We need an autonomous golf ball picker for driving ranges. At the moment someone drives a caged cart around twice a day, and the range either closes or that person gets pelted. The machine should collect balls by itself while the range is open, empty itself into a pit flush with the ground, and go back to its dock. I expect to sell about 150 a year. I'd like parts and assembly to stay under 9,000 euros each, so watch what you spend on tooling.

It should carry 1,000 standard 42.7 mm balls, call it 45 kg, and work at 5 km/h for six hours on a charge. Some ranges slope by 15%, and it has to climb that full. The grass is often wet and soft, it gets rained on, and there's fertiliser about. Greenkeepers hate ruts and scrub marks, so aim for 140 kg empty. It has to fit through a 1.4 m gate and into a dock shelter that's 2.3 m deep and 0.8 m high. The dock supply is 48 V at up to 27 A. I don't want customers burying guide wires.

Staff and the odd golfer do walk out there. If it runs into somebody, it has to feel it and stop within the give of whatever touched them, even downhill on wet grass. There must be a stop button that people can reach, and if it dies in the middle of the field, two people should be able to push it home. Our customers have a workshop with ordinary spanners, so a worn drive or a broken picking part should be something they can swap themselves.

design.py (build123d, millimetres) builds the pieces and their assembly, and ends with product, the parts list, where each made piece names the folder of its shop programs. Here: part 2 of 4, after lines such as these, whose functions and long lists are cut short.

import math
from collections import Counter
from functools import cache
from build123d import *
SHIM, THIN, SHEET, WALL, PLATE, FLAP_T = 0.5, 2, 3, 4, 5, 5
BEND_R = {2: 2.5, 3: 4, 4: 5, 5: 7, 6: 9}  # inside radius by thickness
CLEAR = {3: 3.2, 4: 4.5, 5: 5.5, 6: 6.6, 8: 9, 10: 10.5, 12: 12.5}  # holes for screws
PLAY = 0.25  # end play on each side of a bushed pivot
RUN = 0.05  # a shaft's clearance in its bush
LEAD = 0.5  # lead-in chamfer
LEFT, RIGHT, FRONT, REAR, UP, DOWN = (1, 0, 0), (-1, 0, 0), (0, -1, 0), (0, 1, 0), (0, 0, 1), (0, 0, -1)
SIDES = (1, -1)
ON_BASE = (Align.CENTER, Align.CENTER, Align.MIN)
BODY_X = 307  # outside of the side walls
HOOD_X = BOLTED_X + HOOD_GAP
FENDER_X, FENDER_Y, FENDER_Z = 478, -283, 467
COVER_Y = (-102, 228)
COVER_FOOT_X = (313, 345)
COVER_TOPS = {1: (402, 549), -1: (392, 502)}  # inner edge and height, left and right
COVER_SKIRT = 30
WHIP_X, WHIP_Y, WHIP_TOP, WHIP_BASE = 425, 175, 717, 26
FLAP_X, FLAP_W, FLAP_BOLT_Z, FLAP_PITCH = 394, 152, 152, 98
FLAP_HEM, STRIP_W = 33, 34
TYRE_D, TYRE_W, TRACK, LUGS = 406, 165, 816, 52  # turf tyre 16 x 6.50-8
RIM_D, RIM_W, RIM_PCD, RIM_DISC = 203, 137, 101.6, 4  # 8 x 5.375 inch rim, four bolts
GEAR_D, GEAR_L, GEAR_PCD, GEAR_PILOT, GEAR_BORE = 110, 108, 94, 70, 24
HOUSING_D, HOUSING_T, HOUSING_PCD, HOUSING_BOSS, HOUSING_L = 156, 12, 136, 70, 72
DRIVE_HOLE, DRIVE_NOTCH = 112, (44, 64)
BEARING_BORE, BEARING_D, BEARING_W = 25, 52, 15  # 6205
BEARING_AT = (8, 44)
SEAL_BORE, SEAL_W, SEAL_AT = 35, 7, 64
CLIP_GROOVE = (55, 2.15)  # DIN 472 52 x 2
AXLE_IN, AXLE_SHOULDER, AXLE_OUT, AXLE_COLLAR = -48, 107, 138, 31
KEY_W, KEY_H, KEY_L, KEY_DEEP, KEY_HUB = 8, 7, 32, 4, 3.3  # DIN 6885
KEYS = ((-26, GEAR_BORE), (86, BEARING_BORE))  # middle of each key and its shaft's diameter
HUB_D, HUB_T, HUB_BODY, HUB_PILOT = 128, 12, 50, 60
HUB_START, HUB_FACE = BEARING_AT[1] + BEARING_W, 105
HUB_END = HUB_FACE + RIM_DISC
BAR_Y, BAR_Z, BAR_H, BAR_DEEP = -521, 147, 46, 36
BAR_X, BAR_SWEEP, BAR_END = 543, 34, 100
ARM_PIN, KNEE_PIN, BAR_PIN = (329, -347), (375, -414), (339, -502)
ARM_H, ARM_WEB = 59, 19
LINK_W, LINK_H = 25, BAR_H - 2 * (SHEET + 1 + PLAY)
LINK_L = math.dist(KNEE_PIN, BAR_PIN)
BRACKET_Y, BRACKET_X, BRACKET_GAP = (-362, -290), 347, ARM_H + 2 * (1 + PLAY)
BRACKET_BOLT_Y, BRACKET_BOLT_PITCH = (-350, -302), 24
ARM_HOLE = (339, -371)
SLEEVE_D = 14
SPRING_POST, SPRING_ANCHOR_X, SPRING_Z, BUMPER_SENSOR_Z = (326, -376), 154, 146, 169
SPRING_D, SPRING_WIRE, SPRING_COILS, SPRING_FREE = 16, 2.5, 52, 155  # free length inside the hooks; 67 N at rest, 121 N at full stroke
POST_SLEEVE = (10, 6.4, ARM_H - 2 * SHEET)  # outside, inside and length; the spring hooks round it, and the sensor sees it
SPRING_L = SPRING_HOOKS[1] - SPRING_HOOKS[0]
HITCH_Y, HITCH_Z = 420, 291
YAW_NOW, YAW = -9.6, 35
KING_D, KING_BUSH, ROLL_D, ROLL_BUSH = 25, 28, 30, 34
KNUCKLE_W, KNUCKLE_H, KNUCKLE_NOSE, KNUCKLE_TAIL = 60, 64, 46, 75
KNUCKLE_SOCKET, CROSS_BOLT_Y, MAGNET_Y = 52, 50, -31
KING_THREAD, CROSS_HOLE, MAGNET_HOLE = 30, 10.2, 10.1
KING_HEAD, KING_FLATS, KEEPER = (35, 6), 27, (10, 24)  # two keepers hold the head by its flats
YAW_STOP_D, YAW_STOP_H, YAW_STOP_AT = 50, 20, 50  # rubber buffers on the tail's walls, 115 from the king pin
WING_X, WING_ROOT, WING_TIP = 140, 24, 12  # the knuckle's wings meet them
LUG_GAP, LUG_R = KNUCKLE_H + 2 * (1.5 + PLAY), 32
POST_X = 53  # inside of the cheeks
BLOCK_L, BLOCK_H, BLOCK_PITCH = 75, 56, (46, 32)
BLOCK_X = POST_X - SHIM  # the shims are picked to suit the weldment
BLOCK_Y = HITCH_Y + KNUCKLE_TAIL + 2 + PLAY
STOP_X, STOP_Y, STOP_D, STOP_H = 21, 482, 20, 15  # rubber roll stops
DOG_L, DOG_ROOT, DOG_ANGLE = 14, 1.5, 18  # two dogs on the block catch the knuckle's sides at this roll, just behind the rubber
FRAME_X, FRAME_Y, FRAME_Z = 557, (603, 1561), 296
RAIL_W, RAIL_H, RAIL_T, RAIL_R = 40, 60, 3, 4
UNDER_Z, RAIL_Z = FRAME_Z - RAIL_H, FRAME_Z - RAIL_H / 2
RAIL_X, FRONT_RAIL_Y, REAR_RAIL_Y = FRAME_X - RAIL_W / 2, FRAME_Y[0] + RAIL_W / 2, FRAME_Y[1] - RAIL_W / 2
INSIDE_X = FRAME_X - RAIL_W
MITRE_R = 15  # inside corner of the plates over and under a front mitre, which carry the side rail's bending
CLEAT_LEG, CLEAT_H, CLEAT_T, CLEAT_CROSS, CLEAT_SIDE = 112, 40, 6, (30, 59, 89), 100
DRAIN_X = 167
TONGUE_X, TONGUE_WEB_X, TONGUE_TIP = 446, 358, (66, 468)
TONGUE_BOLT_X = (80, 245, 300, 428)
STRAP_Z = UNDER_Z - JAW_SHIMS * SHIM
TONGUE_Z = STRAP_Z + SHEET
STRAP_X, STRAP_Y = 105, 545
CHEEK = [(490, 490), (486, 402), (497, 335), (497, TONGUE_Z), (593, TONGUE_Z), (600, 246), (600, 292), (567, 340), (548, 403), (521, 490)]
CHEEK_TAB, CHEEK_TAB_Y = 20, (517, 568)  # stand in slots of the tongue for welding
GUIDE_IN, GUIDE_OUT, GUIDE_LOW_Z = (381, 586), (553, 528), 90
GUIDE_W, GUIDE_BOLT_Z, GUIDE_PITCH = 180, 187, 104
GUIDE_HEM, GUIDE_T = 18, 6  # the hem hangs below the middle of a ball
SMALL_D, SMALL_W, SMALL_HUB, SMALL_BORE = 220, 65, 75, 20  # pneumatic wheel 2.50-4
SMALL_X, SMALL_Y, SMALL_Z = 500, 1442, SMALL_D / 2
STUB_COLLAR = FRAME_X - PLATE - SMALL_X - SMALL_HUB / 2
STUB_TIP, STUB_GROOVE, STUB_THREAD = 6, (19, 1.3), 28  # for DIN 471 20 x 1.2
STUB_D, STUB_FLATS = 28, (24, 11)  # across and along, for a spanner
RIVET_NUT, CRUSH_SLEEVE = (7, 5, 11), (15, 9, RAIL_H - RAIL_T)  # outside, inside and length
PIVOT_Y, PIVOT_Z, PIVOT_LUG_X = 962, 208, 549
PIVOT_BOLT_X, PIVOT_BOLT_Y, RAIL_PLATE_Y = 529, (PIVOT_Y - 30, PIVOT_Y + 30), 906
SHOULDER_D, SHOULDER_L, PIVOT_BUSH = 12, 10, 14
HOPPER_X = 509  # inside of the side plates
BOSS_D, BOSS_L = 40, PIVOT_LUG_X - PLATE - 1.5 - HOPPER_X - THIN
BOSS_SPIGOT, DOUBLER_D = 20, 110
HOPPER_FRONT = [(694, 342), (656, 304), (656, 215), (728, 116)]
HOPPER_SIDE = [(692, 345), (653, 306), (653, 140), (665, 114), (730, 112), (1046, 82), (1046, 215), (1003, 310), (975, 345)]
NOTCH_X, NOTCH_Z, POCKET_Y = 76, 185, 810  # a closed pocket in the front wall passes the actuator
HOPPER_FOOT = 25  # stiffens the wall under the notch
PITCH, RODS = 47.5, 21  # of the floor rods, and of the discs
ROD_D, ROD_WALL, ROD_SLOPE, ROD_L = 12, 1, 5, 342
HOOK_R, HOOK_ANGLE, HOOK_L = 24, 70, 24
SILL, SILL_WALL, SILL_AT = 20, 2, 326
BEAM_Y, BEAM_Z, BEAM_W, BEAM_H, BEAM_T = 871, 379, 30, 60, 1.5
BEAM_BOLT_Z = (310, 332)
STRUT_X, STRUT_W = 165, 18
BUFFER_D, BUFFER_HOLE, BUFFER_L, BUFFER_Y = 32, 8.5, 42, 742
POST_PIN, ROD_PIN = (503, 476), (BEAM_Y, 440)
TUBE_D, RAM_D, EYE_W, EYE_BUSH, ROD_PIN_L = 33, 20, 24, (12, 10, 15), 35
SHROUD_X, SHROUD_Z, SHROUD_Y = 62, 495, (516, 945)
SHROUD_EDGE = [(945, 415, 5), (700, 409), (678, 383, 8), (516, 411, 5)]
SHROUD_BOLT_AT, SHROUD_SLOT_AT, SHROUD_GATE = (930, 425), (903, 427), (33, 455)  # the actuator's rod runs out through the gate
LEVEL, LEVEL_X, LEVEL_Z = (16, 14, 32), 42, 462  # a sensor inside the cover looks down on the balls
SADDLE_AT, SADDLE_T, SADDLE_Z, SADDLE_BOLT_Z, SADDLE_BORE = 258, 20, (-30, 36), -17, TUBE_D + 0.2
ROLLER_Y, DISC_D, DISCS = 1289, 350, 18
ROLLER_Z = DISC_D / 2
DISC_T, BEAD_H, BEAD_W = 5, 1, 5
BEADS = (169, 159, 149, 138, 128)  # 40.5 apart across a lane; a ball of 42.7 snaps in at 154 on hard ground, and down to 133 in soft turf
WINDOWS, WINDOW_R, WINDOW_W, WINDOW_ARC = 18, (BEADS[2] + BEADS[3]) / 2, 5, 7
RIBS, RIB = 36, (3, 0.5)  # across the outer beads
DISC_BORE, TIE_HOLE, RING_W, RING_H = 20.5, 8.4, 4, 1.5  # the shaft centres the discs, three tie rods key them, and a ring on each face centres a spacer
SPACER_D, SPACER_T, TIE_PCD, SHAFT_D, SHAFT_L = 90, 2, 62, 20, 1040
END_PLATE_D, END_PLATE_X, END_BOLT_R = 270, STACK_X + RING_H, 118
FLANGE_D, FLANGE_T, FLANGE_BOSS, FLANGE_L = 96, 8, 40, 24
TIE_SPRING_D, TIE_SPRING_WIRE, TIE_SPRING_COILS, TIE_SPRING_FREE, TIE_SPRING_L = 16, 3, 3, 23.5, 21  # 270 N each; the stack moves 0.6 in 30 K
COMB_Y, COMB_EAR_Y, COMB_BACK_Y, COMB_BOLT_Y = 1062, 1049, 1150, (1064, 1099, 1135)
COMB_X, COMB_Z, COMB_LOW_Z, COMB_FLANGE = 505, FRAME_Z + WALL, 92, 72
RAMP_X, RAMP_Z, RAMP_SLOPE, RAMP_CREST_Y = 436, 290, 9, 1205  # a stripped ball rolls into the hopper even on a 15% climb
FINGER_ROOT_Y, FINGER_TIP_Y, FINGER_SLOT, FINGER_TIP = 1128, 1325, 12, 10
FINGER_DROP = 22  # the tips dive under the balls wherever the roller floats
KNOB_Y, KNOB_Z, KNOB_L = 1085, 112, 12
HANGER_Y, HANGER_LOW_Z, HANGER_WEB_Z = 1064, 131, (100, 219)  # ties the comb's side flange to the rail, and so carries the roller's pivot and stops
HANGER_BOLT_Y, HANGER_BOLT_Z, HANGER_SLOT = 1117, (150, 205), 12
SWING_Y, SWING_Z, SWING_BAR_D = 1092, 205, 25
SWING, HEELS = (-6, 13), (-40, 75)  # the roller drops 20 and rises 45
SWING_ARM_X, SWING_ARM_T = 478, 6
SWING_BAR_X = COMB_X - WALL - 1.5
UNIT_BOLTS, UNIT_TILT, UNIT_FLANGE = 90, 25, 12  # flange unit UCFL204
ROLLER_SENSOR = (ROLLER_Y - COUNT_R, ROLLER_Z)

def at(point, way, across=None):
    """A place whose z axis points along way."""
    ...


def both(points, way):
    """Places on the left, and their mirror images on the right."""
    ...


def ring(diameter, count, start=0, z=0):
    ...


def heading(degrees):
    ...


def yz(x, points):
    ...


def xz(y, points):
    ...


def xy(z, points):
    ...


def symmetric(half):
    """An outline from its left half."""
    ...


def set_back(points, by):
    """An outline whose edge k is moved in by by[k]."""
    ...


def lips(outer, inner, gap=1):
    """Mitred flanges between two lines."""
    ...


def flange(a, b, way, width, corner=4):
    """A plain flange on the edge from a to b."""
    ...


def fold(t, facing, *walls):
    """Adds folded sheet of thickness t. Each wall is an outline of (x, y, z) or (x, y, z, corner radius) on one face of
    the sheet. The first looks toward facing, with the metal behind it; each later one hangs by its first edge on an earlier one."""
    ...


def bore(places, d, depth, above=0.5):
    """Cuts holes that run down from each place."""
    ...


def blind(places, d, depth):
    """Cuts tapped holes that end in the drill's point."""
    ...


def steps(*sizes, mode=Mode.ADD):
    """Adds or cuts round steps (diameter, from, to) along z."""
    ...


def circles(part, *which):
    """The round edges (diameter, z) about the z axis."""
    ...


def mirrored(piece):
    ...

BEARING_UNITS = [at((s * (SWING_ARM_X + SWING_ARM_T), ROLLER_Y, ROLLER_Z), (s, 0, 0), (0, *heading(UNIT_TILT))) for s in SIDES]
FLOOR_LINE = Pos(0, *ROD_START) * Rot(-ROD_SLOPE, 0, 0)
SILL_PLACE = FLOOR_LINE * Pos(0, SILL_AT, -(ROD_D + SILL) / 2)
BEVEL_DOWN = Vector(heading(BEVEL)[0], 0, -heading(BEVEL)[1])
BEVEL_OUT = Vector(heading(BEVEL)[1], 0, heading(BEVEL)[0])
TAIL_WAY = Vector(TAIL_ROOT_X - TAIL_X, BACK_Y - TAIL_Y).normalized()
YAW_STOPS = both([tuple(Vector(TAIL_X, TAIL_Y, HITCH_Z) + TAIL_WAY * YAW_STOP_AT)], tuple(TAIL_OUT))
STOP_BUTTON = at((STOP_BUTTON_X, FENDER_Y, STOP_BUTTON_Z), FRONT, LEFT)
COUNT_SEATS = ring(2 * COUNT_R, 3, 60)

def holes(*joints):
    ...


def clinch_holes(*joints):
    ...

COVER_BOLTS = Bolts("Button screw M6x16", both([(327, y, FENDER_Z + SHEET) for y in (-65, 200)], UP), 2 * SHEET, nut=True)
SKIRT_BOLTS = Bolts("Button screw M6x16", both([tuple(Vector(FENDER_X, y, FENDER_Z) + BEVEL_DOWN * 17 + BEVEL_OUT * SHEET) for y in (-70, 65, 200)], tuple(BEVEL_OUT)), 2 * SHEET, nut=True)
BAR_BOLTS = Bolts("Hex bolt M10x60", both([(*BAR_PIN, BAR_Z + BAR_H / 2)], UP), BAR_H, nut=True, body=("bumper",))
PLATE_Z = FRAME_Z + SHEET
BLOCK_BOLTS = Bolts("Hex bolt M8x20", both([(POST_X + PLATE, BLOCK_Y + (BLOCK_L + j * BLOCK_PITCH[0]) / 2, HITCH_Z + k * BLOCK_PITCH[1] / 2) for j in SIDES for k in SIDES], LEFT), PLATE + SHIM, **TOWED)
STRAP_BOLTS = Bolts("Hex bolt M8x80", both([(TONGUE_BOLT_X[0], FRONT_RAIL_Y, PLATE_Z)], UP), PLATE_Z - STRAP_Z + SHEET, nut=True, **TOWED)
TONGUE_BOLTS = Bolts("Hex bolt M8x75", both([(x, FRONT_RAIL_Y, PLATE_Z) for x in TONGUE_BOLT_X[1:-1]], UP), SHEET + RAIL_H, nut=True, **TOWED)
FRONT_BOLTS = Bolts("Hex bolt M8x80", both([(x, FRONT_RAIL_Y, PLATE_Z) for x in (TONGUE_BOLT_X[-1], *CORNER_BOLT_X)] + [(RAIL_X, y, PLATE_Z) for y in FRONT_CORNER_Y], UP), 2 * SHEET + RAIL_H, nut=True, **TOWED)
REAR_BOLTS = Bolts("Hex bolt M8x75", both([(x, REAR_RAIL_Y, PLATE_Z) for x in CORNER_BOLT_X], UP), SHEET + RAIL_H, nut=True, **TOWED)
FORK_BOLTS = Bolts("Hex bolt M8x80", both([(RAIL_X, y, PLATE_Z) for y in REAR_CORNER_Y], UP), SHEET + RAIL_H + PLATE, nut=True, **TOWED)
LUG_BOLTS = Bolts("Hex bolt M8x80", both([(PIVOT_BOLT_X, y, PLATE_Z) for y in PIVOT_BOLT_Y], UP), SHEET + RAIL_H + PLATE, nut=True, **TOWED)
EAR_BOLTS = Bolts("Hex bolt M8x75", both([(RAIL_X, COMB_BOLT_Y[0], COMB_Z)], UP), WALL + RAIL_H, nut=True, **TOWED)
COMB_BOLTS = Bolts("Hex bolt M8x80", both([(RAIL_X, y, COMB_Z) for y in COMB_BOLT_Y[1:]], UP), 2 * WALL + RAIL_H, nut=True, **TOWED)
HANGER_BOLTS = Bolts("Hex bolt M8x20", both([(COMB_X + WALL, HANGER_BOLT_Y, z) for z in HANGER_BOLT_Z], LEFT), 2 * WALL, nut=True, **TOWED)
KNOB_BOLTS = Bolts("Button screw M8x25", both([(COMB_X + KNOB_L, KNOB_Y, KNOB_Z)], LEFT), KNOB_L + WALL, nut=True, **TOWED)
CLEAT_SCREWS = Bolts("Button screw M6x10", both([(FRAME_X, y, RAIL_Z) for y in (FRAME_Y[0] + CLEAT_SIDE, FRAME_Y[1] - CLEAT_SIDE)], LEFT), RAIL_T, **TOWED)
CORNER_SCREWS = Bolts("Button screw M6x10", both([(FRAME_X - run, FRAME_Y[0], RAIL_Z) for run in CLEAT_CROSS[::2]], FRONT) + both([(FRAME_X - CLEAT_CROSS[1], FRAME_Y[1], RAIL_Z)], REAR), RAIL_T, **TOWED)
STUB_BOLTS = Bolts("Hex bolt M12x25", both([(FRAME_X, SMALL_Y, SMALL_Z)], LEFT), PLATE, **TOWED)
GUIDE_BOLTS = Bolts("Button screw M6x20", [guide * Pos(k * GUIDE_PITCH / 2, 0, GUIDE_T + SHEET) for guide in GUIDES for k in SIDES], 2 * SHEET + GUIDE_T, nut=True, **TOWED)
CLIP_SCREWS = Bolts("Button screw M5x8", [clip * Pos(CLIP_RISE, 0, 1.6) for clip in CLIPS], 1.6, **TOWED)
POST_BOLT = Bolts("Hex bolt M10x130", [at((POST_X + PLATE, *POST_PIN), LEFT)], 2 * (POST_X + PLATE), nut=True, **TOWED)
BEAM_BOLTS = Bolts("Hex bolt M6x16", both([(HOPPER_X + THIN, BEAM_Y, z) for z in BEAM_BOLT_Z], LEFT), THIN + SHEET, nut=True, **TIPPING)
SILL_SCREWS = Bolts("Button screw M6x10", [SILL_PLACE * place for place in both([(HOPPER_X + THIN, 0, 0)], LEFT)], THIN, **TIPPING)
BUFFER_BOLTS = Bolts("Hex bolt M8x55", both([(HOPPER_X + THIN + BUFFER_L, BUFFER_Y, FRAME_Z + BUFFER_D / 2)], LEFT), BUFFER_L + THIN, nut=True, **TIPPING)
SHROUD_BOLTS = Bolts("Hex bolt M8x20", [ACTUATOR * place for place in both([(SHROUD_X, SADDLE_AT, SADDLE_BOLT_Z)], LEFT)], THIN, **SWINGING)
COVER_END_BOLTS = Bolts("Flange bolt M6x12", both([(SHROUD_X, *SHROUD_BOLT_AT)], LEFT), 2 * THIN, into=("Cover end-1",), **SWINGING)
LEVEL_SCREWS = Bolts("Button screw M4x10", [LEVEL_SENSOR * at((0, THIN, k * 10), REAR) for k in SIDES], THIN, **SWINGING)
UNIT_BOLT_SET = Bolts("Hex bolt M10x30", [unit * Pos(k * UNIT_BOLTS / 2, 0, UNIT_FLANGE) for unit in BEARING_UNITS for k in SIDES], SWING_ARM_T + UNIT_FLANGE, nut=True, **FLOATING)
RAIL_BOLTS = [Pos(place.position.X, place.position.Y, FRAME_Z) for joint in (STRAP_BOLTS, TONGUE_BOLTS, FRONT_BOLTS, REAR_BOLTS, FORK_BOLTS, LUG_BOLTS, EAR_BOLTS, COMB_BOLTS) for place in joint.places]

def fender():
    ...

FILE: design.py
def make_right_fender():
    with BuildPart() as right:
        mirror(fender(), about=Plane.YZ)
        bore([STOP_BUTTON], 22.3, SHEET)  # IEC 60947-5-1 panel hole
    return right.part


def aerial_cover(s):
    inner, top = COVER_TOPS[s]
    corner = Vector(FENDER_X, 0, FENDER_Z) + BEVEL_OUT * SHEET
    crest, hem = corner + BEVEL_DOWN * ((top - corner.Z) / BEVEL_DOWN.Z), corner + BEVEL_DOWN * COVER_SKIRT
    line = [(x, FENDER_Z + SHEET) for x in COVER_FOOT_X] + [(inner, top), (crest.X, top), (hem.X, hem.Z)]
    edges = [[(s * x, y, z) for y in COVER_Y] for x, z in line]
    with BuildPart() as cover:
        fold(SHEET, UP, *[[*a, *b[::-1]] for a, b in zip(edges, edges[1:])])
        holes(COVER_BOLTS, SKIRT_BOLTS)
        if s > 0:
            bore([Pos(WHIP_X, WHIP_Y, top)], 12, SHEET)
    return cover.part


def make_left_aerial_cover():
    return aerial_cover(1)


def make_right_aerial_cover():
    return aerial_cover(-1)


def flap(width, drop, pitch, t):
    """A sheet that hangs drop below its two bolts."""
    with BuildPart() as blade:
        with BuildSketch():
            with Locations((0, (STRIP_W / 2 - drop) / 2)):
                RectangleRounded(width, drop + STRIP_W / 2, 3)
            with GridLocations(pitch, 0, 2, 1):
                Circle(CLEAR[6] / 2, mode=Mode.SUBTRACT)
        extrude(amount=t)
    return blade.part


def strip(width, pitch):
    with BuildPart() as clamp:
        with BuildSketch():
            RectangleRounded(width, STRIP_W, 3)
            with GridLocations(pitch, 0, 2, 1):
                Circle(CLEAR[6] / 2, mode=Mode.SUBTRACT)
        extrude(amount=SHEET)
    return clamp.part


def make_front_flap():
    return flap(FLAP_W, FLAP_BOLT_Z - FLAP_HEM, FLAP_PITCH, FLAP_T)


def make_front_strip():
    return strip(FLAP_W, FLAP_PITCH)


# ================================================================ tractor: drive line
def make_bearing_housing():
    spigot = DRIVE_HOLE - 0.4
    with BuildPart() as housing:
        steps((spigot, -WALL, 0), (HOUSING_D, 0, HOUSING_T), (HOUSING_BOSS, HOUSING_T, HOUSING_L))
        steps((GEAR_PILOT, -WALL, -1), (BEARING_D - 6, -1, BEARING_AT[0]), (BEARING_D, BEARING_AT[0], HOUSING_L), mode=Mode.SUBTRACT)
        steps((CLIP_GROOVE[0], HUB_START, HUB_START + CLIP_GROOVE[1]), mode=Mode.SUBTRACT)
        chamfer(circles(housing, (BEARING_D, HOUSING_L), (HOUSING_BOSS, HOUSING_L), (HOUSING_D, HOUSING_T), (spigot, -WALL), (GEAR_PILOT, -WALL)), 2 * LEAD)
        bore(ring(GEAR_PCD, 4, 0, HOUSING_T) + ring(HOUSING_PCD, 4, 45, HOUSING_T), CLEAR[8], HOUSING_T + WALL)
    return housing.part


def make_axle():
    seat, slip = BEARING_BORE + 0.01, BEARING_BORE - 0.02  # k5 under the bearings
    with BuildPart() as axle:
        steps((GEAR_BORE - 0.02, AXLE_IN, BEARING_AT[0] - 2), (seat, BEARING_AT[0] - 2, HUB_START), (slip, HUB_START, AXLE_SHOULDER), (16, AXLE_SHOULDER, AXLE_OUT))
        steps((AXLE_COLLAR, BEARING_AT[0] + BEARING_W, BEARING_AT[1]))
        chamfer(circles(axle, (GEAR_BORE - 0.02, AXLE_IN), (slip, AXLE_SHOULDER), (16, AXLE_OUT)), 2 * LEAD)
        for z, d in KEYS:
            with BuildSketch(Plane.YZ.offset(d / 2 - KEY_DEEP)):
                with Locations((0, z)):
                    SlotOverall(KEY_L, KEY_W, rotation=90)
            extrude(amount=KEY_H, mode=Mode.SUBTRACT)
    return axle.part


def make_hub():
    neck = HOUSING_L + 4
    with BuildPart() as hub:
        steps((SEAL_BORE, HUB_START, neck), (HUB_BODY, neck, HUB_FACE - HUB_T), (HUB_D, HUB_FACE - HUB_T, HUB_FACE), (HUB_PILOT, HUB_FACE, HUB_END))
        steps((BEARING_BORE, HUB_START, HUB_END), mode=Mode.SUBTRACT)
        chamfer(circles(hub, (SEAL_BORE, HUB_START), (HUB_PILOT, HUB_END), (HUB_D, HUB_FACE), (HUB_D, HUB_FACE - HUB_T)), 2 * LEAD)
        chamfer(circles(hub, (BEARING_BORE, HUB_START), (BEARING_BORE, HUB_END)), LEAD)
        with Locations((0, 0, HUB_START)):
            Box(BEARING_BORE / 2 + KEY_HUB, KEY_W, HUB_END - HUB_START, align=(Align.MIN, Align.CENTER, Align.MIN), mode=Mode.SUBTRACT)
        bore(ring(RIM_PCD, 4, 45, HUB_FACE), 12, HUB_T)
    return hub.part

# ================================================================ bumper
def make_bumper_bar():  # a channel, open to the rear
    along, back = heading(BAR_SWEEP)
    line = symmetric([(BAR_X, BAR_Y), (BAR_X + BAR_END * along, BAR_Y + BAR_END * back)])
    line = [line[k] for k in (1, 0, 3, 2)]
    inner = [(p.X, p.Y) for p in set_back([Vector(p) for p in line], dict.fromkeys(range(3), BAR_DEEP))]
    inner[0], inner[3] = symmetric([(line[0][0] - BAR_DEEP * back, line[0][1] + BAR_DEEP * along)])
    low, high = BAR_Z - BAR_H / 2, BAR_Z + BAR_H / 2
    webs = [[(*line[j], low), (*line[j], high), (*line[k], high), (*line[k], low)] for j, k in ((1, 2), (1, 0), (2, 3))]
    rims = []
    for z in (low, high):
        left, middle, right = lips(xy(z, line), xy(z, inner), 0.5)
        left[3], right[2] = (*left[3], 12), (*right[2], 12)
        rims += [left, middle, right]
    with BuildPart() as bar:
        fold(SHEET, FRONT, *webs, *rims)
        holes(BAR_BOLTS)
    return bar.part


def make_bumper_link():
    with BuildPart() as link:
        with BuildSketch():
            SlotCenterToCenter(LINK_L, LINK_W)
            with GridLocations(LINK_L, 0, 2, 1):
                Circle(SLEEVE_D / 2 + 1, mode=Mode.SUBTRACT)
        extrude(amount=LINK_H / 2, both=True)
        chamfer(link.edges().filter_by(GeomType.CIRCLE).filter_by(lambda e: e.radius < LINK_W / 2 - 1), LEAD)
    return link.part


def make_bumper_arm():  # around its pivot; a tab on its web keeps the knee from straightening
    knee, post = Vector(KNEE_PIN) - Vector(ARM_PIN), Vector(SPRING_POST) - Vector(ARM_PIN)
    way, link = knee.normalized(), (Vector(BAR_PIN) - Vector(KNEE_PIN)).normalized()
    out, side = Vector(-way.Y, way.X), Vector(-link.Y, link.X)
    start = out * ARM_WEB - way * 12
    corner = knee + out * ARM_WEB + way * ((LINK_W / 2 + SHEET - ARM_WEB * out.dot(side)) / way.dot(side))
    tip, heel, stop_x = corner + link * 34, knee + out * ARM_WEB + way * 16, HOOD_X - ARM_PIN[0]
    plate = [(start.X, start.Y), (heel.X, heel.Y), (knee.X - 4, knee.Y - 24, 10), (stop_x, -55, 4), (stop_x, -42), (-13, -20), (-13, 13, 6)]
    h, tab = ARM_H / 2, ARM_H / 2 - SHEET - BEND_R[SHEET] - SHEET
    with BuildPart() as arm:
        fold(SHEET, out, [(p.X, p.Y, z) for p, z in ((start, -h), (corner, -h), (corner, h), (start, h))],
             flange((corner.X, corner.Y, -tab), (corner.X, corner.Y, tab), tip - corner, 34), xy(h, plate), xy(-h, plate))
        for point, d in ((Vector(), SLEEVE_D + 2), (knee, CLEAR[10]), (post, CLEAR[6]), (Vector(ARM_HOLE) - Vector(ARM_PIN), 5)):
            bore([Pos(point.X, point.Y, h)], d, ARM_H)
    return arm.part


def make_bumper_bracket():  # around the arm's pivot
    x, (front, back), h = BODY_X - ARM_PIN[0], (y - ARM_PIN[1] for y in BRACKET_Y), BRACKET_GAP / 2 + SHEET
    with BuildPart() as bracket:
        fold(SHEET, RIGHT, yz(x, [(front, -h), (back, -h), (back, h), (front, h)]),
             *[flange((x, front, k * h), (x, back, k * h), LEFT, BRACKET_X - BODY_X, 2) for k in SIDES])
        bore([Pos(0, 0, h)], CLEAR[10], 2 * h)
        bore([at((x, y - ARM_PIN[1], k * BRACKET_BOLT_PITCH / 2), RIGHT) for y in BRACKET_BOLT_Y for k in SIDES], CLEAR[8], SHEET)
    return bracket.part


def sleeve(length, collar=0):
    """The bolt clamps it, and the bushes turn on it."""
    with BuildPart() as tube:
        steps((SLEEVE_D - RUN, 0, length))
        if collar:
            steps((SLEEVE_D + 8, length - collar, length))
        steps((CLEAR[10], 0, length), mode=Mode.SUBTRACT)
        chamfer(circles(tube, (SLEEVE_D - RUN, 0), (SLEEVE_D + 8 if collar else SLEEVE_D - RUN, length)), LEAD)
    return tube.part


def make_bar_sleeve():
    return sleeve(BAR_H - 2 * SHEET)


def make_knee_sleeve():
    return sleeve(ARM_H - 2 * SHEET, ARM_H - BAR_H)


def make_arm_sleeve():
    return sleeve(BRACKET_GAP)


def make_post_sleeve():
    return annulus(*POST_SLEEVE)


def coil(d, wire, length):
    """The room that a coil spring takes."""
    return annulus(d, d - 2 * wire, length)


def make_bumper_spring():  # its hooks go round the post sleeve and the anchor bolt
    return coil(SPRING_D, SPRING_WIRE, SPRING_L)


# ================================================================ hitch
def make_knuckle():  # around the crossing of the yaw and roll axes
    stop = Rot(0, 0, YAW) * Pos(0, -HITCH_Y, -HITCH_Z) * YAW_STOPS[0] * Pos(0, 0, YAW_STOP_H)  # its face, as the left wing meets it
    way = TAIL_WAY.rotate(Axis.Z, YAW)
    root, tip = (stop.position + way * ((x - stop.position.X) / way.X) for x in (KNUCKLE_W / 2, WING_X))
    with BuildPart() as knuckle:
        with BuildSketch() as outline:
            Circle(KNUCKLE_NOSE)
            Rectangle(KNUCKLE_W, 2 * KNUCKLE_NOSE, mode=Mode.INTERSECT)
            Rectangle(KNUCKLE_W, KNUCKLE_TAIL, align=(Align.CENTER, Align.MIN))
            Polygon(*symmetric([(root.X, root.Y), (tip.X, tip.Y), (tip.X, tip.Y + WING_TIP), (root.X, root.Y + WING_ROOT)]), align=None)
            fillet([v for v in outline.vertices() if abs(v.X) < WING_X - 1 and root.Y - 1 < v.Y < root.Y + WING_ROOT + 1], 11)
            fillet([v for v in outline.vertices() if abs(v.X) > WING_X - 1], 3)
        extrude(amount=KNUCKLE_H / 2, both=True)
        bore([Pos(0, 0, KNUCKLE_H / 2)], KING_BUSH, KNUCKLE_H)
        bore([at((0, KNUCKLE_TAIL, 0), REAR)], ROLL_D, KNUCKLE_SOCKET)
        socket = knuckle.faces().sort_by(Axis.Y)[-1].inner_wires().edges()
        chamfer([*socket, *circles(knuckle, *[(KING_BUSH, k * KNUCKLE_H / 2) for k in SIDES])], LEAD)
        bore([at((KNUCKLE_W / 2, CROSS_BOLT_Y, 0), LEFT)], CROSS_HOLE, KNUCKLE_W)
        bore([Pos(0, MAGNET_Y, KNUCKLE_H / 2)], MAGNET_HOLE, 3)
    return knuckle.part


def flats(across, low, high):
    """Cuts two flats, square to y, on what is round about z."""
    with Locations(*[(0, k * across, (low + high) / 2) for k in SIDES]):
        Box(2 * across, across, high - low, mode=Mode.SUBTRACT)


def make_king_pin():  # z = 0 under its head
    grip, (head, high) = LUG_GAP + 2 * PLATE, KING_HEAD
    with BuildPart() as king:
        steps((head, 0, high), (KING_D - RUN, -grip, 0), (16, -grip - KING_THREAD, -grip))
        chamfer(circles(king, KING_HEAD, (KING_D - RUN, -grip), (16, -grip - KING_THREAD)), 2 * LEAD)
        flats(KING_FLATS, 0, high)
    return king.part


def make_roll_shaft():  # z = 0 under its head
    cross = BLOCK_Y + BLOCK_L + 2 + PLAY - HITCH_Y - CROSS_BOLT_Y
    length = cross + CROSS_BOLT_Y - KNUCKLE_TAIL + KNUCKLE_SOCKET - 2
    with BuildPart() as shaft:
        steps((42, 0, 6), (ROLL_D - RUN, -length, 0))
        chamfer(circles(shaft, (42, 6), (ROLL_D - RUN, -length)), 2 * LEAD)
        bore([at((ROLL_D / 2, 0, -cross), LEFT)], CROSS_HOLE, ROLL_D)
    return shaft.part


def dog_flank(*heights):
    """Points of a dog's inner face, on which the knuckle's side lies flat whichever way it rolls."""
    cos, sin = heading(DOG_ANGLE)
    return [((KNUCKLE_W / 2 + abs(y) * sin) / cos, y) for y in heights]


def make_roll_block():  # z along the roll axis
    with BuildPart() as block:
        Box(2 * BLOCK_X, BLOCK_H, BLOCK_L)
        chamfer(block.edges().group_by(Axis.Z)[-1], 2 * LEAD)  # leads it in between the cheeks
        Hole(ROLL_BUSH / 2)
        chamfer(block.edges().filter_by(GeomType.CIRCLE), LEAD)
        with BuildSketch(Plane.XY.offset(-BLOCK_L / 2)):
            Polygon((BLOCK_X, -BLOCK_H / 2), (BLOCK_X, BLOCK_H / 2), *dog_flank(BLOCK_H / 2, 0, -BLOCK_H / 2), align=None)
            mirror(about=Plane.YZ)
        extrude(amount=-DOG_L)
        level = block.edges().filter_by(GeomType.LINE).filter_by(Plane.XY)
        tips, roots = (level - level.filter_by(Axis.X) - level.filter_by(Axis.Y)).group_by(Axis.Z)
        fillet(roots, DOG_ROOT)
        chamfer(tips, LEAD)
        blind(both([(BLOCK_X, j * BLOCK_PITCH[1] / 2, k * BLOCK_PITCH[0] / 2) for j in SIDES for k in SIDES], LEFT), 8, 22)
    return block.part


def make_block_shim():
    with BuildPart() as shim:
        with BuildSketch():
            RectangleRounded(BLOCK_L - 4, BLOCK_H - 4, 3)
            with GridLocations(*BLOCK_PITCH, 2, 2):
                Circle(CLEAR[8] / 2, mode=Mode.SUBTRACT)
        extrude(amount=SHIM)
    return shim.part


def make_tongue():
    web_y, (tip_x, tip_y) = FRAME_Y[0] - SHEET, TONGUE_TIP
    with BuildPart() as tongue:
        fold(SHEET, FRONT, xz(web_y, symmetric([(TONGUE_WEB_X, TONGUE_Z), (TONGUE_WEB_X, PLATE_Z)])),
             flange((-TONGUE_X, web_y, PLATE_Z), (TONGUE_X, web_y, PLATE_Z), REAR, RAIL_W),
             xy(TONGUE_Z, [(-TONGUE_WEB_X, web_y), (TONGUE_WEB_X, web_y), (TONGUE_WEB_X, web_y - 18), (tip_x, tip_y, 10), (-tip_x, tip_y, 10), (-TONGUE_WEB_X, web_y - 18)]))
        holes(STRAP_BOLTS, TONGUE_BOLTS, FRONT_BOLTS)
        bore(both([(STOP_X, STOP_Y, TONGUE_Z)], UP), CLEAR[6], SHEET)
        with Locations(*[(s * (POST_X + PLATE / 2), y, STRAP_Z) for s in SIDES for y in CHEEK_TAB_Y]):
            Box(PLATE + 0.2, CHEEK_TAB + 0.2, SHEET, align=ON_BASE, mode=Mode.SUBTRACT)
    return tongue.part


def make_tongue_strap():  # takes the pull of the hitch's moment under the rail
    with BuildPart() as strap:
        with BuildSketch(Plane.XY.offset(STRAP_Z)):
            with Locations((0, STRAP_Y)):
                RectangleRounded(2 * STRAP_X, FRAME_Y[0] + RAIL_W - STRAP_Y, 6, align=(Align.CENTER, Align.MIN))
        extrude(amount=-SHEET)
        holes(STRAP_BOLTS)
    return strap.part


def make_jaw_shim():
    with BuildPart() as shim:
        with BuildSketch():
            RectangleRounded(2 * STRAP_X, RAIL_W - 2 * RAIL_R, 3)
            with GridLocations(2 * TONGUE_BOLT_X[0], 0, 2, 1):
                Circle(CLEAR[8] / 2, mode=Mode.SUBTRACT)
        extrude(amount=SHIM)
    return shim.part


def make_post_cheek():
    with BuildPart() as cheek:
        with BuildSketch(Plane.YZ.offset(POST_X)) as outline:
            Polygon(*CHEEK, align=None)
            fillet(outline.vertices().group_by(Axis.Y)[-1], 12)
            with Locations(*[(y, TONGUE_Z) for y in CHEEK_TAB_Y]):
                Rectangle(CHEEK_TAB, 2 * SHEET - 1)
        extrude(amount=PLATE, dir=LEFT)
        holes(BLOCK_BOLTS, POST_BOLT)
    return cheek.part


# ================================================================ trailer frame
def rail(length):
    """A mitred tube along x; its outside looks toward -y."""
    with BuildPart() as tube:
        with BuildSketch(Plane.YZ):
            RectangleRounded(RAIL_W, RAIL_H, RAIL_R)
            RectangleRounded(RAIL_W - 2 * RAIL_T, RAIL_H - 2 * RAIL_T, RAIL_R - RAIL_T, mode=Mode.SUBTRACT)
        extrude(amount=length / 2, both=True)
        for s in SIDES:
            split(bisect_by=Plane(origin=(s * (length - RAIL_W) / 2, 0, 0), z_dir=(-s, -1, 0)))
    return tube.part


def rail_holes():
    """A sleeve drops through the top wall and stands on the lower one, so that the bolt can't crush the tube."""
    bore(RAIL_BOLTS, CLEAR[8], RAIL_H)
    bore(RAIL_BOLTS, CRUSH_SLEEVE[0] + 0.2, RAIL_T + 1)


FRONT_RAIL, REAR_RAIL = Pos(0, FRONT_RAIL_Y, RAIL_Z), Pos(0, REAR_RAIL_Y, RAIL_Z) * Rot(0, 0, 180)
SIDE_RAIL = Pos(RAIL_X, sum(FRAME_Y) / 2, RAIL_Z) * Rot(0, 0, 90)


def make_front_rail():
    with BuildPart() as front:
        add(FRONT_RAIL * rail(2 * FRAME_X))
        rail_holes()
        holes(CORNER_SCREWS)
        bore(CLIP_SCREWS.places, RIVET_NUT[0], CLIP_SCREWS.length)
    return front.part


def make_rear_rail():
    with BuildPart() as rear:
        add(REAR_RAIL * rail(2 * FRAME_X))
        rail_holes()
        holes(CORNER_SCREWS)
        bore(both([(DRAIN_X, FRAME_Y[1], RAIL_Z)], REAR), 9, RAIL_T)
    return rear.part


@cache
def side_rail():
    with BuildPart() as side:
        add(SIDE_RAIL * rail(FRAME_Y[1] - FRAME_Y[0]))
        rail_holes()
        holes(CLEAT_SCREWS)
    return side.part


def make_left_rail():
    with BuildPart() as left:
        add(side_rail())
        bore(CLIP_SCREWS.places, RIVET_NUT[0], CLIP_SCREWS.length)
    return left.part


def make_right_rail():
    return mirrored(side_rail())


def make_crush_sleeve():
    return annulus(*CRUSH_SLEEVE)


def make_cleat():  # lies inside a mitre; the origin is the frame's outer corner
    edge = [(RAIL_T, RAIL_T, k * CLEAT_H / 2) for k in SIDES]
    with BuildPart() as cleat:
        fold(CLEAT_T, FRONT, flange(*edge, LEFT, CLEAT_LEG), flange(*edge, REAR, CLEAT_LEG))
        bore([at((x, RAIL_T, 0), FRONT) for x in CLEAT_CROSS] + [at((RAIL_T, CLEAT_SIDE, 0), RIGHT)], 6, CLEAT_T)
    return cleat.part


def corner_plate(outline, *joints):
    """Its outline has points (x, y) or (x, y, corner radius)."""
    with BuildPart() as plate:
        with BuildSketch(Plane.XY.offset(FRAME_Z)) as sketch:
            Polygon(*[p[:2] for p in outline], align=None)
            for p in outline:
                fillet(sketch.vertices().sort_by_distance(p[:2])[0], p[2] if len(p) > 2 else 3)
        extrude(amount=SHEET, dir=UP)
        holes(*joints)
    return plate.part


def make_front_corner_plate():
    x, y = FRAME_X - RAIL_R, FRAME_Y[0] + RAIL_R
    return corner_plate([(TONGUE_X + 3, y), (x, y), (x, 702), (INSIDE_X + 2, 702), (INSIDE_X + 2, y + 34, MITRE_R), (TONGUE_X + 3, y + 34)], FRONT_BOLTS)


def make_rear_corner_plate():
    x, y = FRAME_X - RAIL_R, FRAME_Y[1] - RAIL_R
    return corner_plate([(x, 1386), (x, y), (460, y), (460, y - 36), (INSIDE_X, 1386)], REAR_BOLTS, FORK_BOLTS)


def make_rail_plate():  # under the bolts of the hopper's pivot
    x, y = FRAME_X - RAIL_R, COMB_EAR_Y - 1
    return corner_plate([(INSIDE_X + 1, RAIL_PLATE_Y), (x, RAIL_PLATE_Y), (x, y), (INSIDE_X + 1, y)], LUG_BOLTS)


@cache
def make_left_wheel_bracket():
    front, back, foot = SMALL_Y - 64, SMALL_Y + 114, SMALL_Z - 24
    with BuildPart() as bracket:
        fold(PLATE, LEFT, yz(FRAME_X, [(front, UNDER_Z), (back, UNDER_Z), (SMALL_Y + 10, foot, 16), (SMALL_Y - 26, foot, 16)]),
             flange((FRAME_X, front, UNDER_Z), (FRAME_X, back, UNDER_Z), RIGHT, RAIL_W - 4))
        holes(STUB_BOLTS, FORK_BOLTS)
    return bracket.part


def make_right_wheel_bracket():
    return mirrored(make_left_wheel_bracket())


def make_stub_axle():  # z = 0 at the wheel's middle
    hub, d = SMALL_HUB / 2, SMALL_BORE - RUN
    with BuildPart() as stub:
        steps((STUB_D, hub, hub + STUB_COLLAR), (d, -hub - STUB_TIP, hub))
        chamfer(circles(stub, (d, -hub - STUB_TIP), (STUB_D, hub + STUB_COLLAR)), 2 * LEAD)
        flats(STUB_FLATS[0], hub + STUB_COLLAR - STUB_FLATS[1], hub + STUB_COLLAR)
        with Locations((0, 0, -hub - PLAY - STUB_GROOVE[1])):
            Cylinder(d / 2, STUB_GROOVE[1], align=ON_BASE, mode=Mode.SUBTRACT)
            Cylinder(STUB_GROOVE[0] / 2, STUB_GROOVE[1], align=ON_BASE)
        blind([Pos(0, 0, hub + STUB_COLLAR)], 12, STUB_THREAD)
    return stub.part


@cache
def make_left_pivot_lug():
    with BuildPart() as lug:
        fold(PLATE, LEFT, yz(PIVOT_LUG_X, [(PIVOT_Y - 42, UNDER_Z), (PIVOT_Y + 42, UNDER_Z), (PIVOT_Y + 20, PIVOT_Z - 24, 20), (PIVOT_Y - 20, PIVOT_Z - 24, 20)]),
             flange((PIVOT_LUG_X, PIVOT_Y - 42, UNDER_Z), (PIVOT_LUG_X, PIVOT_Y + 42, UNDER_Z), RIGHT, PIVOT_LUG_X - INSIDE_X))
        bore([at((PIVOT_LUG_X, PIVOT_Y, PIVOT_Z), LEFT)], PIVOT_BUSH, PLATE)
        holes(LUG_BOLTS)
    return lug.part


def make_right_pivot_lug():
    return mirrored(make_left_pivot_lug())


@cache
def make_left_guide_bracket():
    (x0, _), (x1, _), back = GUIDE_IN, GUIDE_OUT, FRAME_Y[0] + RAIL_W - 2
    with BuildPart() as bracket:
        fold(SHEET, UP, xy(UNDER_Z, [GUIDE_IN, GUIDE_OUT, (x1, 700, 4), (INSIDE_X + 2, 700, 4), (INSIDE_X + 2, back, MITRE_R), (x0, back, 4)]),
             flange((*GUIDE_IN, UNDER_Z), (*GUIDE_OUT, UNDER_Z), DOWN, UNDER_Z - GUIDE_LOW_Z))
        holes(FRONT_BOLTS, GUIDE_BOLTS)
    return bracket.part


def make_right_guide_bracket():
    return mirrored(make_left_guide_bracket())


def make_guide_flap():  # hard rubber: it turns a ball toward the roller, and folds back under its bracket on a hump
    return flap(GUIDE_W, GUIDE_BOLT_Z - GUIDE_HEM, GUIDE_PITCH, GUIDE_T)


def make_guide_strip():
    return strip(GUIDE_W, GUIDE_PITCH)


def make_comb():  # strips the balls from the discs; its front is the hopper's fixed rear wall
    def on_ramp(x, y, *corner):
        rise = (min(y, RAMP_CREST_Y) - COMB_Y) * math.tan(math.radians(RAMP_SLOPE)) - max(y - RAMP_CREST_Y, 0) * math.tan(math.radians(FINGER_DROP))
        return x, y, RAMP_Z + rise, *corner

    root, tip = (PITCH - FINGER_SLOT) / 2, FINGER_TIP / 2
    neck = root + (tip - root) * (RAMP_CREST_Y - FINGER_ROOT_Y) / (FINGER_TIP_Y - FINGER_ROOT_Y)
    lanes = [(DISCS / 2 - 1 - k) * PITCH for k in range(DISCS - 1)]
    teeth = [p for x in lanes for p in ((x + root, FINGER_ROOT_Y, 4), (x + neck, RAMP_CREST_Y), (x - neck, RAMP_CREST_Y), (x - root, FINGER_ROOT_Y, 4))]
    tips = [[(x + neck, RAMP_CREST_Y), (x - neck, RAMP_CREST_Y), (x - tip, FINGER_TIP_Y, 4), (x + tip, FINGER_TIP_Y, 4)] for x in lanes]
    last = lanes[0] + PITCH - root
    border = symmetric([(RAMP_X, COMB_Y), (RAMP_X, COMB_BACK_Y, 3), (last, COMB_BACK_Y, 3), (last, FINGER_ROOT_Y, 4)])
    ramp = [border[-1], *border[:4], *teeth, *border[4:-1]]
    start, outer, inner, relief, notch = RAMP_X + 8, FRAME_X - RAIL_R, INSIDE_X + 1, COMB_Y + 14, RAMP_Z - 16
    ear = [(start, COMB_Y), (COMB_X, COMB_Y), (COMB_X, relief, 3), (inner, relief, 3), (inner, COMB_EAR_Y, 3), (outer, COMB_EAR_Y, 3), (outer, COMB_BACK_Y, 3), (start, COMB_BACK_Y, 3)]
    with BuildPart() as comb:
        fold(WALL, FRONT, xz(COMB_Y, symmetric([(COMB_X, COMB_LOW_Z), (COMB_X, COMB_Z), (start, COMB_Z), (start, notch, 3), (RAMP_X, notch, 3), (RAMP_X, RAMP_Z)])),
             *[[on_ramp(*p) for p in wall] for wall in (ramp, *tips)], *[xy(COMB_Z, [(s * x, *rest) for x, *rest in ear]) for s in SIDES],
             *[flange((s * COMB_X, COMB_Y, COMB_LOW_Z), (s * COMB_X, COMB_Y, FRAME_Z - 24), REAR, COMB_FLANGE, 6) for s in SIDES])
        holes(EAR_BOLTS, COMB_BOLTS, HANGER_BOLTS, KNOB_BOLTS)
        bore(both([(COMB_X, SWING_Y, SWING_Z)], LEFT), PIVOT_BUSH, WALL)
    return comb.part


@cache
def make_left_comb_hanger():
    outer, (low, high) = FRAME_X - RAIL_R, HANGER_WEB_Z
    with BuildPart() as hanger:
        fold(WALL, RIGHT, yz(COMB_X, [(HANGER_Y, UNDER_Z), (COMB_BACK_Y, UNDER_Z), (COMB_Y + COMB_FLANGE, HANGER_LOW_Z, 10), (HANGER_Y, HANGER_LOW_Z)]),
             flange((COMB_X, HANGER_Y + 15, UNDER_Z), (COMB_X, COMB_BACK_Y, UNDER_Z), LEFT, outer - COMB_X),
             flange((COMB_X, HANGER_Y, low), (COMB_X, HANGER_Y, high), LEFT, outer - COMB_X))
        holes(HANGER_BOLTS)
        bore([at((COMB_X + WALL, SWING_Y, SWING_Z), LEFT)], PIVOT_BUSH + 3, WALL)  # passes the pivot's bush
        with BuildSketch(Plane.XY.offset(UNDER_Z)):
            with Locations(*[(RAIL_X, y) for y in COMB_BOLT_Y[1:]]):
                SlotOverall(HANGER_SLOT, CLEAR[8])  # lets it lie against the comb
        extrude(amount=-WALL, mode=Mode.SUBTRACT)
    return hanger.part


def make_right_comb_hanger():
    return mirrored(make_left_comb_hanger())


def make_rubbing_knob():  # guards the rear wall's lower corner
    return bobbin(BUFFER_D, BUFFER_HOLE, KNOB_L, 1.5)


# ================================================================ hopper
def notch_floor():
    """y and z where the pocket meets the front wall's slant."""
    (y0, z0), (y1, z1) = HOPPER_FRONT[2:]
    return y0 + (y1 - y0) * (NOTCH_Z - z0) / (z1 - z0), NOTCH_Z


def make_hopper_front():
    lip, top, waist, foot = HOPPER_FRONT
    slope = Vector(0, foot[0] - waist[0], foot[1] - waist[1])
    face = Plane(origin=(0, *waist), x_dir=LEFT, z_dir=Vector(LEFT).cross(slope.reverse()))
    crossing = Axis(FLOOR_LINE.position, FLOOR_LINE.y_axis.direction).intersect(face.offset(-THIN / 2))
    with BuildPart() as front:
        fold(THIN, face.z_dir, symmetric([(HOPPER_X, *foot), (HOPPER_X, *waist), (NOTCH_X, *waist), (NOTCH_X, *notch_floor(), 4)]),
             flange((-HOPPER_X, *foot), (HOPPER_X, *foot), REAR, HOPPER_FOOT, 0),
             *[flange((s * NOTCH_X, *waist), (s * HOPPER_X, *waist), UP, top[1] - waist[1], 0) for s in SIDES],
             *[[(s * NOTCH_X, *top), (s * HOPPER_X, *top), (s * HOPPER_X, *lip), (s * NOTCH_X, *lip)] for s in SIDES])
        with BuildSketch(face):
            with Locations((0, face.to_local_coords(crossing).Y)):
                with GridLocations(PITCH, 0, RODS, 1):
                    SlotOverall(20, ROD_D + 0.4, rotation=90)  # the floor rods pass at a slant
        extrude(amount=-THIN, mode=Mode.SUBTRACT)
    return front.part


def make_hopper_pocket():
    lip, top, waist, _ = HOPPER_FRONT
    low, high = notch_floor(), (POCKET_Y, lip[1])
    with BuildPart() as pocket:
        fold(THIN, Vector(0, *high).sub(Vector(0, *low)).cross(Vector(LEFT)), symmetric(yz(NOTCH_X, [low, high])),
             *[yz(s * NOTCH_X, [low, high, lip, (*top, 4), (*waist, 4)]) for s in SIDES])
    return pocket.part


def make_hopper_side():
    with BuildPart() as side:
        with BuildSketch(Plane.YZ.offset(HOPPER_X)) as outline:
            Polygon(*HOPPER_SIDE, align=None)
            fillet(outline.vertices(), 5)
        extrude(amount=THIN, dir=LEFT)
        holes(BEAM_BOLTS, BUFFER_BOLTS, SILL_SCREWS)
        bore([at((HOPPER_X + THIN, PIVOT_Y, PIVOT_Z), LEFT)], BOSS_SPIGOT + 0.3, THIN)  # locates the boss
    return side.part


def make_pivot_doubler():  # spreads the boss's moment over the side
    return annulus(DOUBLER_D, BOSS_SPIGOT + 0.3, SHEET)


def make_pivot_boss():
    with BuildPart() as boss:
        steps((BOSS_SPIGOT, -THIN - SHEET, 0), (BOSS_D, 0, BOSS_L))
        steps((10, -THIN - SHEET, BOSS_L), mode=Mode.SUBTRACT)
        chamfer(circles(boss, (BOSS_SPIGOT, -THIN - SHEET), (BOSS_D, BOSS_L)), LEAD)
    return boss.part


def make_floor_rod():  # along y from the end of its hook
    with BuildPart() as rod:
        with BuildLine(Plane.YZ) as path:
            Line((ROD_L, 0), (0, 0))
            JernArc((0, 0), (-1, 0), HOOK_R, HOOK_ANGLE)
            sine, cosine = heading(HOOK_ANGLE)[::-1]
            PolarLine((-HOOK_R * sine, HOOK_R * (cosine - 1)), HOOK_L, 180 + HOOK_ANGLE)
        with BuildSketch(Plane.XZ.offset(-ROD_L)):
            Circle(ROD_D / 2)
            Circle(ROD_D / 2 - ROD_WALL, mode=Mode.SUBTRACT)
        sweep(path=path.line)
    return rod.part


def box_tube(w, h, wall, length):
    with BuildPart() as tube:
        with BuildSketch(Plane.YZ):
            RectangleRounded(w, h, wall + 1)
            RectangleRounded(w - 2 * wall, h - 2 * wall, 1, mode=Mode.SUBTRACT)
        extrude(amount=length / 2, both=True)
        bore([Pos(0, 0, -h / 2 + wall)], 4, wall)  # vents the tube for welding
    return tube.part


def make_sill():
    return box_tube(SILL, SILL, SILL_WALL, 2 * HOPPER_X)


def make_crossbeam():
    return box_tube(BEAM_W, BEAM_H, BEAM_T, 2 * (HOPPER_X - SHEET))


def make_beam_end():
    low, high = BEAM_BOLT_Z[0] - 14, BEAM_Z + BEAM_H / 2
    with BuildPart() as end:
        with BuildSketch(Plane.YZ.offset(HOPPER_X - SHEET)):
            with Locations((BEAM_Y, (low + high) / 2)):
                RectangleRounded(BEAM_W, high - low, 2.5)
        extrude(amount=SHEET)
        holes(BEAM_BOLTS)
    return end.part

def make_strut():  # hangs the sill from the crossbeam
    foot = [(SILL_PLACE * Pos(0, k * STRUT_W / 2, SILL / 2)).position for k in SIDES]
    under = BEAM_Z - BEAM_H / 2
    with BuildPart() as strut:
        with BuildSketch(Plane.YZ):
            Polygon(*[(p.Y, p.Z) for p in foot], (BEAM_Y - 14, under), (BEAM_Y + 7, under), align=None)
        extrude(amount=SHEET / 2, both=True)
    return strut.part


def make_rod_lug():  # around the actuator's front pin
    with BuildPart() as lug:
        with BuildSketch(Plane.YZ):
            Circle(13)
            Rectangle(26, ROD_PIN[1] - BEAM_Z - BEAM_H / 2, align=(Align.CENTER, Align.MAX))
            Circle(CROSS_HOLE / 2, mode=Mode.SUBTRACT)
        extrude(amount=PLATE / 2, both=True)
    return lug.part


def bobbin(d, hole, length, edge):
    with BuildPart() as spacer:
        steps((d, 0, length))
        steps((hole, 0, length), mode=Mode.SUBTRACT)
        chamfer(circles(spacer, (d, 0), (d, length)), edge)
    return spacer.part


def make_buffer():
    return bobbin(BUFFER_D, BUFFER_HOLE, BUFFER_L, 1.5)


def make_pin_spacer():
    return bobbin(20, CLEAR[10], POST_X - EYE_W / 2 - PLAY, LEAD)


def make_actuator_cover():
    front, back = SHROUD_Y
    with BuildPart() as cover:
        fold(THIN, UP, xy(SHROUD_Z, symmetric([(SHROUD_X, front), (SHROUD_X, back)])),
             *[yz(s * SHROUD_X, [(front, SHROUD_Z), (back, SHROUD_Z), *SHROUD_EDGE]) for s in SIDES])
        holes(SHROUD_BOLTS, COVER_END_BOLTS)
        bore(both([(SHROUD_X, 865, SHROUD_Z - 15)], LEFT), 6, THIN)
        with BuildSketch(Plane.YZ):
            with Locations(SHROUD_SLOT_AT):
                SlotOverall(14, 5, rotation=90)
        extrude(amount=SHROUD_X, both=True, mode=Mode.SUBTRACT)
    return cover.part


def make_cover_end():
    x, y, (gate_x, gate_z) = SHROUD_X - THIN, SHROUD_Y[1], SHROUD_GATE
    low, high = SHROUD_EDGE[0][1] + 1, SHROUD_Z - THIN - 3
    with BuildPart() as end:
        fold(THIN, REAR, xz(y, symmetric([(x, high), (x, low), (gate_x, low, 2), (gate_x, gate_z, 4)])),
             *[flange((s * x, y, low), (s * x, y, high), FRONT, 30) for s in SIDES])
        clinch_holes(COVER_END_BOLTS)
        holes(LEVEL_SCREWS)
    return end.part


def make_saddle():  # z along the actuator's tube, y up
    low, high = SADDLE_Z
    with BuildPart() as saddle:
        with Locations((0, (low + high) / 2)):
            Box(2 * (SHROUD_X - THIN), high - low, SADDLE_T)
        Hole(SADDLE_BORE / 2)
        chamfer(saddle.edges().filter_by(GeomType.CIRCLE), LEAD)
        blind(both([(SHROUD_X - THIN, SADDLE_BOLT_Z, 0)], LEFT), 8, 25)
        bore([at((0, low, 0), FRONT)], 6, -low)
        bore([Pos(LEVEL_X, high - 14, SADDLE_T / 2)], 12, SADDLE_T)  # passes the level sensor's plug
    return saddle.part


# ================================================================ roller
def make_disc():
    with BuildPart() as disc:
        with BuildSketch(Plane.XZ):
            with Locations((DISC_BORE / 2, 0)):
                Rectangle((DISC_D - DISC_BORE) / 2, DISC_T / 2, align=Align.MIN)
            with Locations(*[(r, DISC_T / 2) for r in BEADS]):
                Trapezoid(BEAD_W, BEAD_H, 50, align=(Align.CENTER, Align.MIN))  # grips the ball
            with Locations((SPACER_D / 2 - SPACER_T - 0.2, DISC_T / 2)):
                Trapezoid(RING_W, RING_H, 70, align=(Align.MAX, Align.MIN))
            mirror(about=Plane.XZ)
        revolve(axis=Axis.Z)
        with PolarLocations(BEADS[1], RIBS, 5):
            Box(BEADS[0] - BEADS[2], RIB[0], DISC_T + 2 * RIB[1])
        with PolarLocations(END_BOLT_R, 3):
            Cylinder(7, DISC_T + 2 * RING_H)  # the end plate lies on these pads and on the ring
        with BuildSketch():
            with PolarLocations(WINDOW_R, WINDOWS, 10):
                SlotArc(Edge.make_circle(WINDOW_R, Plane((-WINDOW_R, 0, 0)), -WINDOW_ARC / 2, WINDOW_ARC / 2), WINDOW_W)  # lets the rim flex
            with PolarLocations(TIE_PCD / 2, 3):
                Circle(TIE_HOLE / 2)
            with PolarLocations(END_BOLT_R, 3):
                Circle(CLEAR[8] / 2)
        extrude(amount=DISC_T, both=True, mode=Mode.SUBTRACT)
    return disc.part


def make_disc_spacer():
    with BuildPart() as spacer:
        Cylinder(SPACER_D / 2, PITCH - DISC_T)
        Hole(SPACER_D / 2 - SPACER_T)
    return spacer.part


def make_end_plate():
    with BuildPart() as plate:
        with BuildSketch():
            Circle(END_PLATE_D / 2)
            Circle(SHAFT_D / 2 + 0.5, mode=Mode.SUBTRACT)
            with Locations(*ring(TIE_PCD, 3), *ring(2 * END_BOLT_R, 3)):
                Circle(CLEAR[8] / 2, mode=Mode.SUBTRACT)
            with Locations(*COUNT_SEATS):
                Circle(MAGNET_HOLE / 2, mode=Mode.SUBTRACT)
        extrude(amount=SHEET)
    return plate.part


def make_roller_flange():
    with BuildPart() as hub:
        steps((FLANGE_D, 0, FLANGE_T), (FLANGE_BOSS, FLANGE_T, FLANGE_L))
        steps((SHAFT_D + RUN, 0, FLANGE_L), mode=Mode.SUBTRACT)
        chamfer(circles(hub, (FLANGE_D, FLANGE_T), (FLANGE_BOSS, FLANGE_L), (SHAFT_D + RUN, 0), (SHAFT_D + RUN, FLANGE_L)), LEAD)
        bore(ring(TIE_PCD, 3, 0, FLANGE_T), CLEAR[8], FLANGE_T)
        bore([at((-FLANGE_BOSS / 2, 0, (FLANGE_T + FLANGE_L) / 2), RIGHT)], 6, FLANGE_BOSS / 2)
    return hub.part


def make_tie_spring():
    return coil(TIE_SPRING_D, TIE_SPRING_WIRE, TIE_SPRING_L)


def make_roller_shaft():  # bar that is bought ground to h8
    with BuildPart() as shaft:
        Cylinder(SHAFT_D / 2, SHAFT_L)
        chamfer(shaft.edges().filter_by(GeomType.CIRCLE), 2 * LEAD)
    return shaft.part


def make_swing_bar():
    with BuildPart() as bar:
        Cylinder(SWING_BAR_D / 2, 2 * SWING_BAR_X)
        blind([at((0, 0, k * SWING_BAR_X), (0, 0, k)) for k in SIDES], 10, 25)
    return bar.part


def make_swing_arm():  # one of its two heels meets the rear wall at each end of the swing
    ears = [(BEARING_UNITS[0] * Pos(k * UNIT_BOLTS / 2, 0, 0)).position for k in SIDES]
    gap = SWING_Y - COMB_Y - WALL
    low, high = [(SWING_Y + (z * heading(angle)[1] - gap) / heading(angle)[0], SWING_Z + z) for angle, z in zip(SWING, HEELS)]
    with BuildPart() as arm:
        with BuildSketch(Plane.YZ.offset(SWING_ARM_X)):
            Polygon((SWING_Y + 2, high[1]), high, low, (ROLLER_Y - END_BOLT_R, ROLLER_Z - 24), (ears[1].Y, ears[1].Z - 18), (ROLLER_Y + 20, ROLLER_Z - 22),
                    (ears[0].Y + 13, ears[0].Z), (ears[0].Y + 8, ears[0].Z + 16), (SWING_Y + 30, SWING_Z + 26), align=None)
            with Locations((SWING_Y, SWING_Z)):
                Circle(gap - 5)
            with Locations((ROLLER_Y, ROLLER_Z)):
                Rectangle(SHAFT_D + 2, 50, align=(Align.CENTER, Align.MAX), mode=Mode.SUBTRACT)  # the finished roller comes in from below
            for point, d in (((SWING_Y, SWING_Z), SWING_BAR_D + 0.3), ((ROLLER_Y, ROLLER_Z), SHAFT_D + 15), (ROLLER_SENSOR, CLEAR[12])):
                with Locations(point):
                    Circle(d / 2, mode=Mode.SUBTRACT)
        extrude(amount=SWING_ARM_T, dir=LEFT)
        holes(UNIT_BOLT_SET)
    return arm.part


# ================================================================ bought: wheels and drives
def make_turf_tyre():
    crown, side, bead, seat = TYRE_D / 2, TYRE_W / 2, RIM_D / 2, RIM_W / 2
    with BuildPart() as tyre:
        with BuildSketch(Plane.XZ):
            with BuildLine():
                ThreePointArc((crown, 0), (crown - 1.5, 30), (crown - 7, 62))
                ThreePointArc((crown - 7, 62), (crown - 13, 73), (crown - 25, side - 3))
                Polyline((crown - 25, side - 3), (crown - 31, side - 3), (crown - 32, side - 1))  # kerb rib
                ThreePointArc((crown - 32, side - 1), (148, side), (bead + 14.5, seat + 5))
                Polyline((bead + 14.5, seat + 5), (bead + 10.5, seat), (bead, seat), (bead, seat - 11))
                ThreePointArc((bead, seat - 11), (148, side - 6), (crown - 20, 62))
                ThreePointArc((crown - 20, 62), (crown - 14, 30), (crown - 12, 0))
                mirror(about=Plane.XZ)
            make_face()
            with Locations(*[(crown - drop, k * z) for z, drop in ((11, 0), (33, 1.5), (54, 5)) for k in SIDES]):
                Rectangle(11, 4, mode=Mode.SUBTRACT)
        revolve(axis=Axis.Z)
        with Locations(*[Rot(0, 0, 360 * (n + k / 4) / LUGS) * Pos(crown - 8, 0, k * 70) * Rot(0, -k * 38, 0) for n in range(LUGS) for k in SIDES]):
            Box(17, 6.5, 44, mode=Mode.SUBTRACT)  # shoulder lugs
        with Locations(*[Rot(0, 0, 360 * n / LUGS) * Pos(crown, 0, 0) * Rot(12, 0, 0) for n in range(LUGS)]):
            Box(9.4, 4.5, 68, mode=Mode.SUBTRACT)  # tread blocks
    return tyre.part


def make_rim():
    bead, seat, t = RIM_D / 2, RIM_W / 2, 2.5
    well, disc = bead - 15.5, HUB_FACE - TRACK / 2 + BODY_X
    with BuildPart() as rim:
        with BuildSketch(Plane.XZ) as section:
            Polygon((bead + 13.5, seat + 5.5), (bead + 10.5, seat), (bead, seat), (bead, 46), (well, 34), (well, -22), (bead, -34), (bead, -seat), (bead + 10.5, -seat), (bead + 13.5, -seat - 5.5),
                    (bead + 11.5, -seat - 7.5), (bead + 9, -seat - t), (bead - t, -seat - t), (bead - t, -35), (well - t, -23), (well - t, disc), (HUB_PILOT / 2 + 0.1, disc),
                    (HUB_PILOT / 2 + 0.1, disc + RIM_DISC), (well - t, disc + RIM_DISC), (well - t, 35), (bead - t, 47), (bead - t, seat + t), (bead + 9, seat + t), (bead + 11.5, seat + 7.5), align=None)
            fillet([v for v in section.vertices() if v.Y > disc + 1 and v.X in (well - t, bead - t)], 4)
        revolve(axis=Axis.Z)
        bore(ring(RIM_PCD, 4, 45, disc + RIM_DISC), 13, RIM_DISC)
        with Locations(Rot(0, 0, 100) * Pos(well - 1, 0, 22) * Rot(0, -55, 0)):  # valve
            Cone(6, 4, 16, align=ON_BASE)
            Cylinder(4, 32, align=ON_BASE)
    return rim.part


def make_small_tyre():
    crown, bead = SMALL_D / 2, 50
    with BuildPart() as tyre:
        with BuildSketch(Plane.XZ):
            with Locations(((crown + bead) / 2, 0)):
                RectangleRounded(crown - bead, SMALL_W, 27)
            with Locations((bead + 8, 0)):
                Rectangle(16, 48)
            with Locations(((crown + bead) / 2, 0)):
                RectangleRounded(crown - bead - 14, SMALL_W - 14, 20, mode=Mode.SUBTRACT)
            with Locations((bead + 6, 0)):
                Rectangle(16, 22, mode=Mode.SUBTRACT)
            with Locations((bead + 4, 48), (bead + 4, -48)):
                Rectangle(16, 48, mode=Mode.SUBTRACT)  # room for the rim's flanges
            with Locations(*[(crown - drop, k * z) for z, drop in ((5, 0), (15, 1.7)) for k in SIDES]):
                Rectangle(6, 2.5, mode=Mode.SUBTRACT)
        revolve(axis=Axis.Z)
        with Locations(*[Rot(0, 0, 10 * n) * Pos(crown - 7.5, 0, k * 25) * Rot(0, -k * 45, 0) for n in range(36) for k in SIDES]):
            Box(6, 3.5, 20, mode=Mode.SUBTRACT)
    return tyre.part
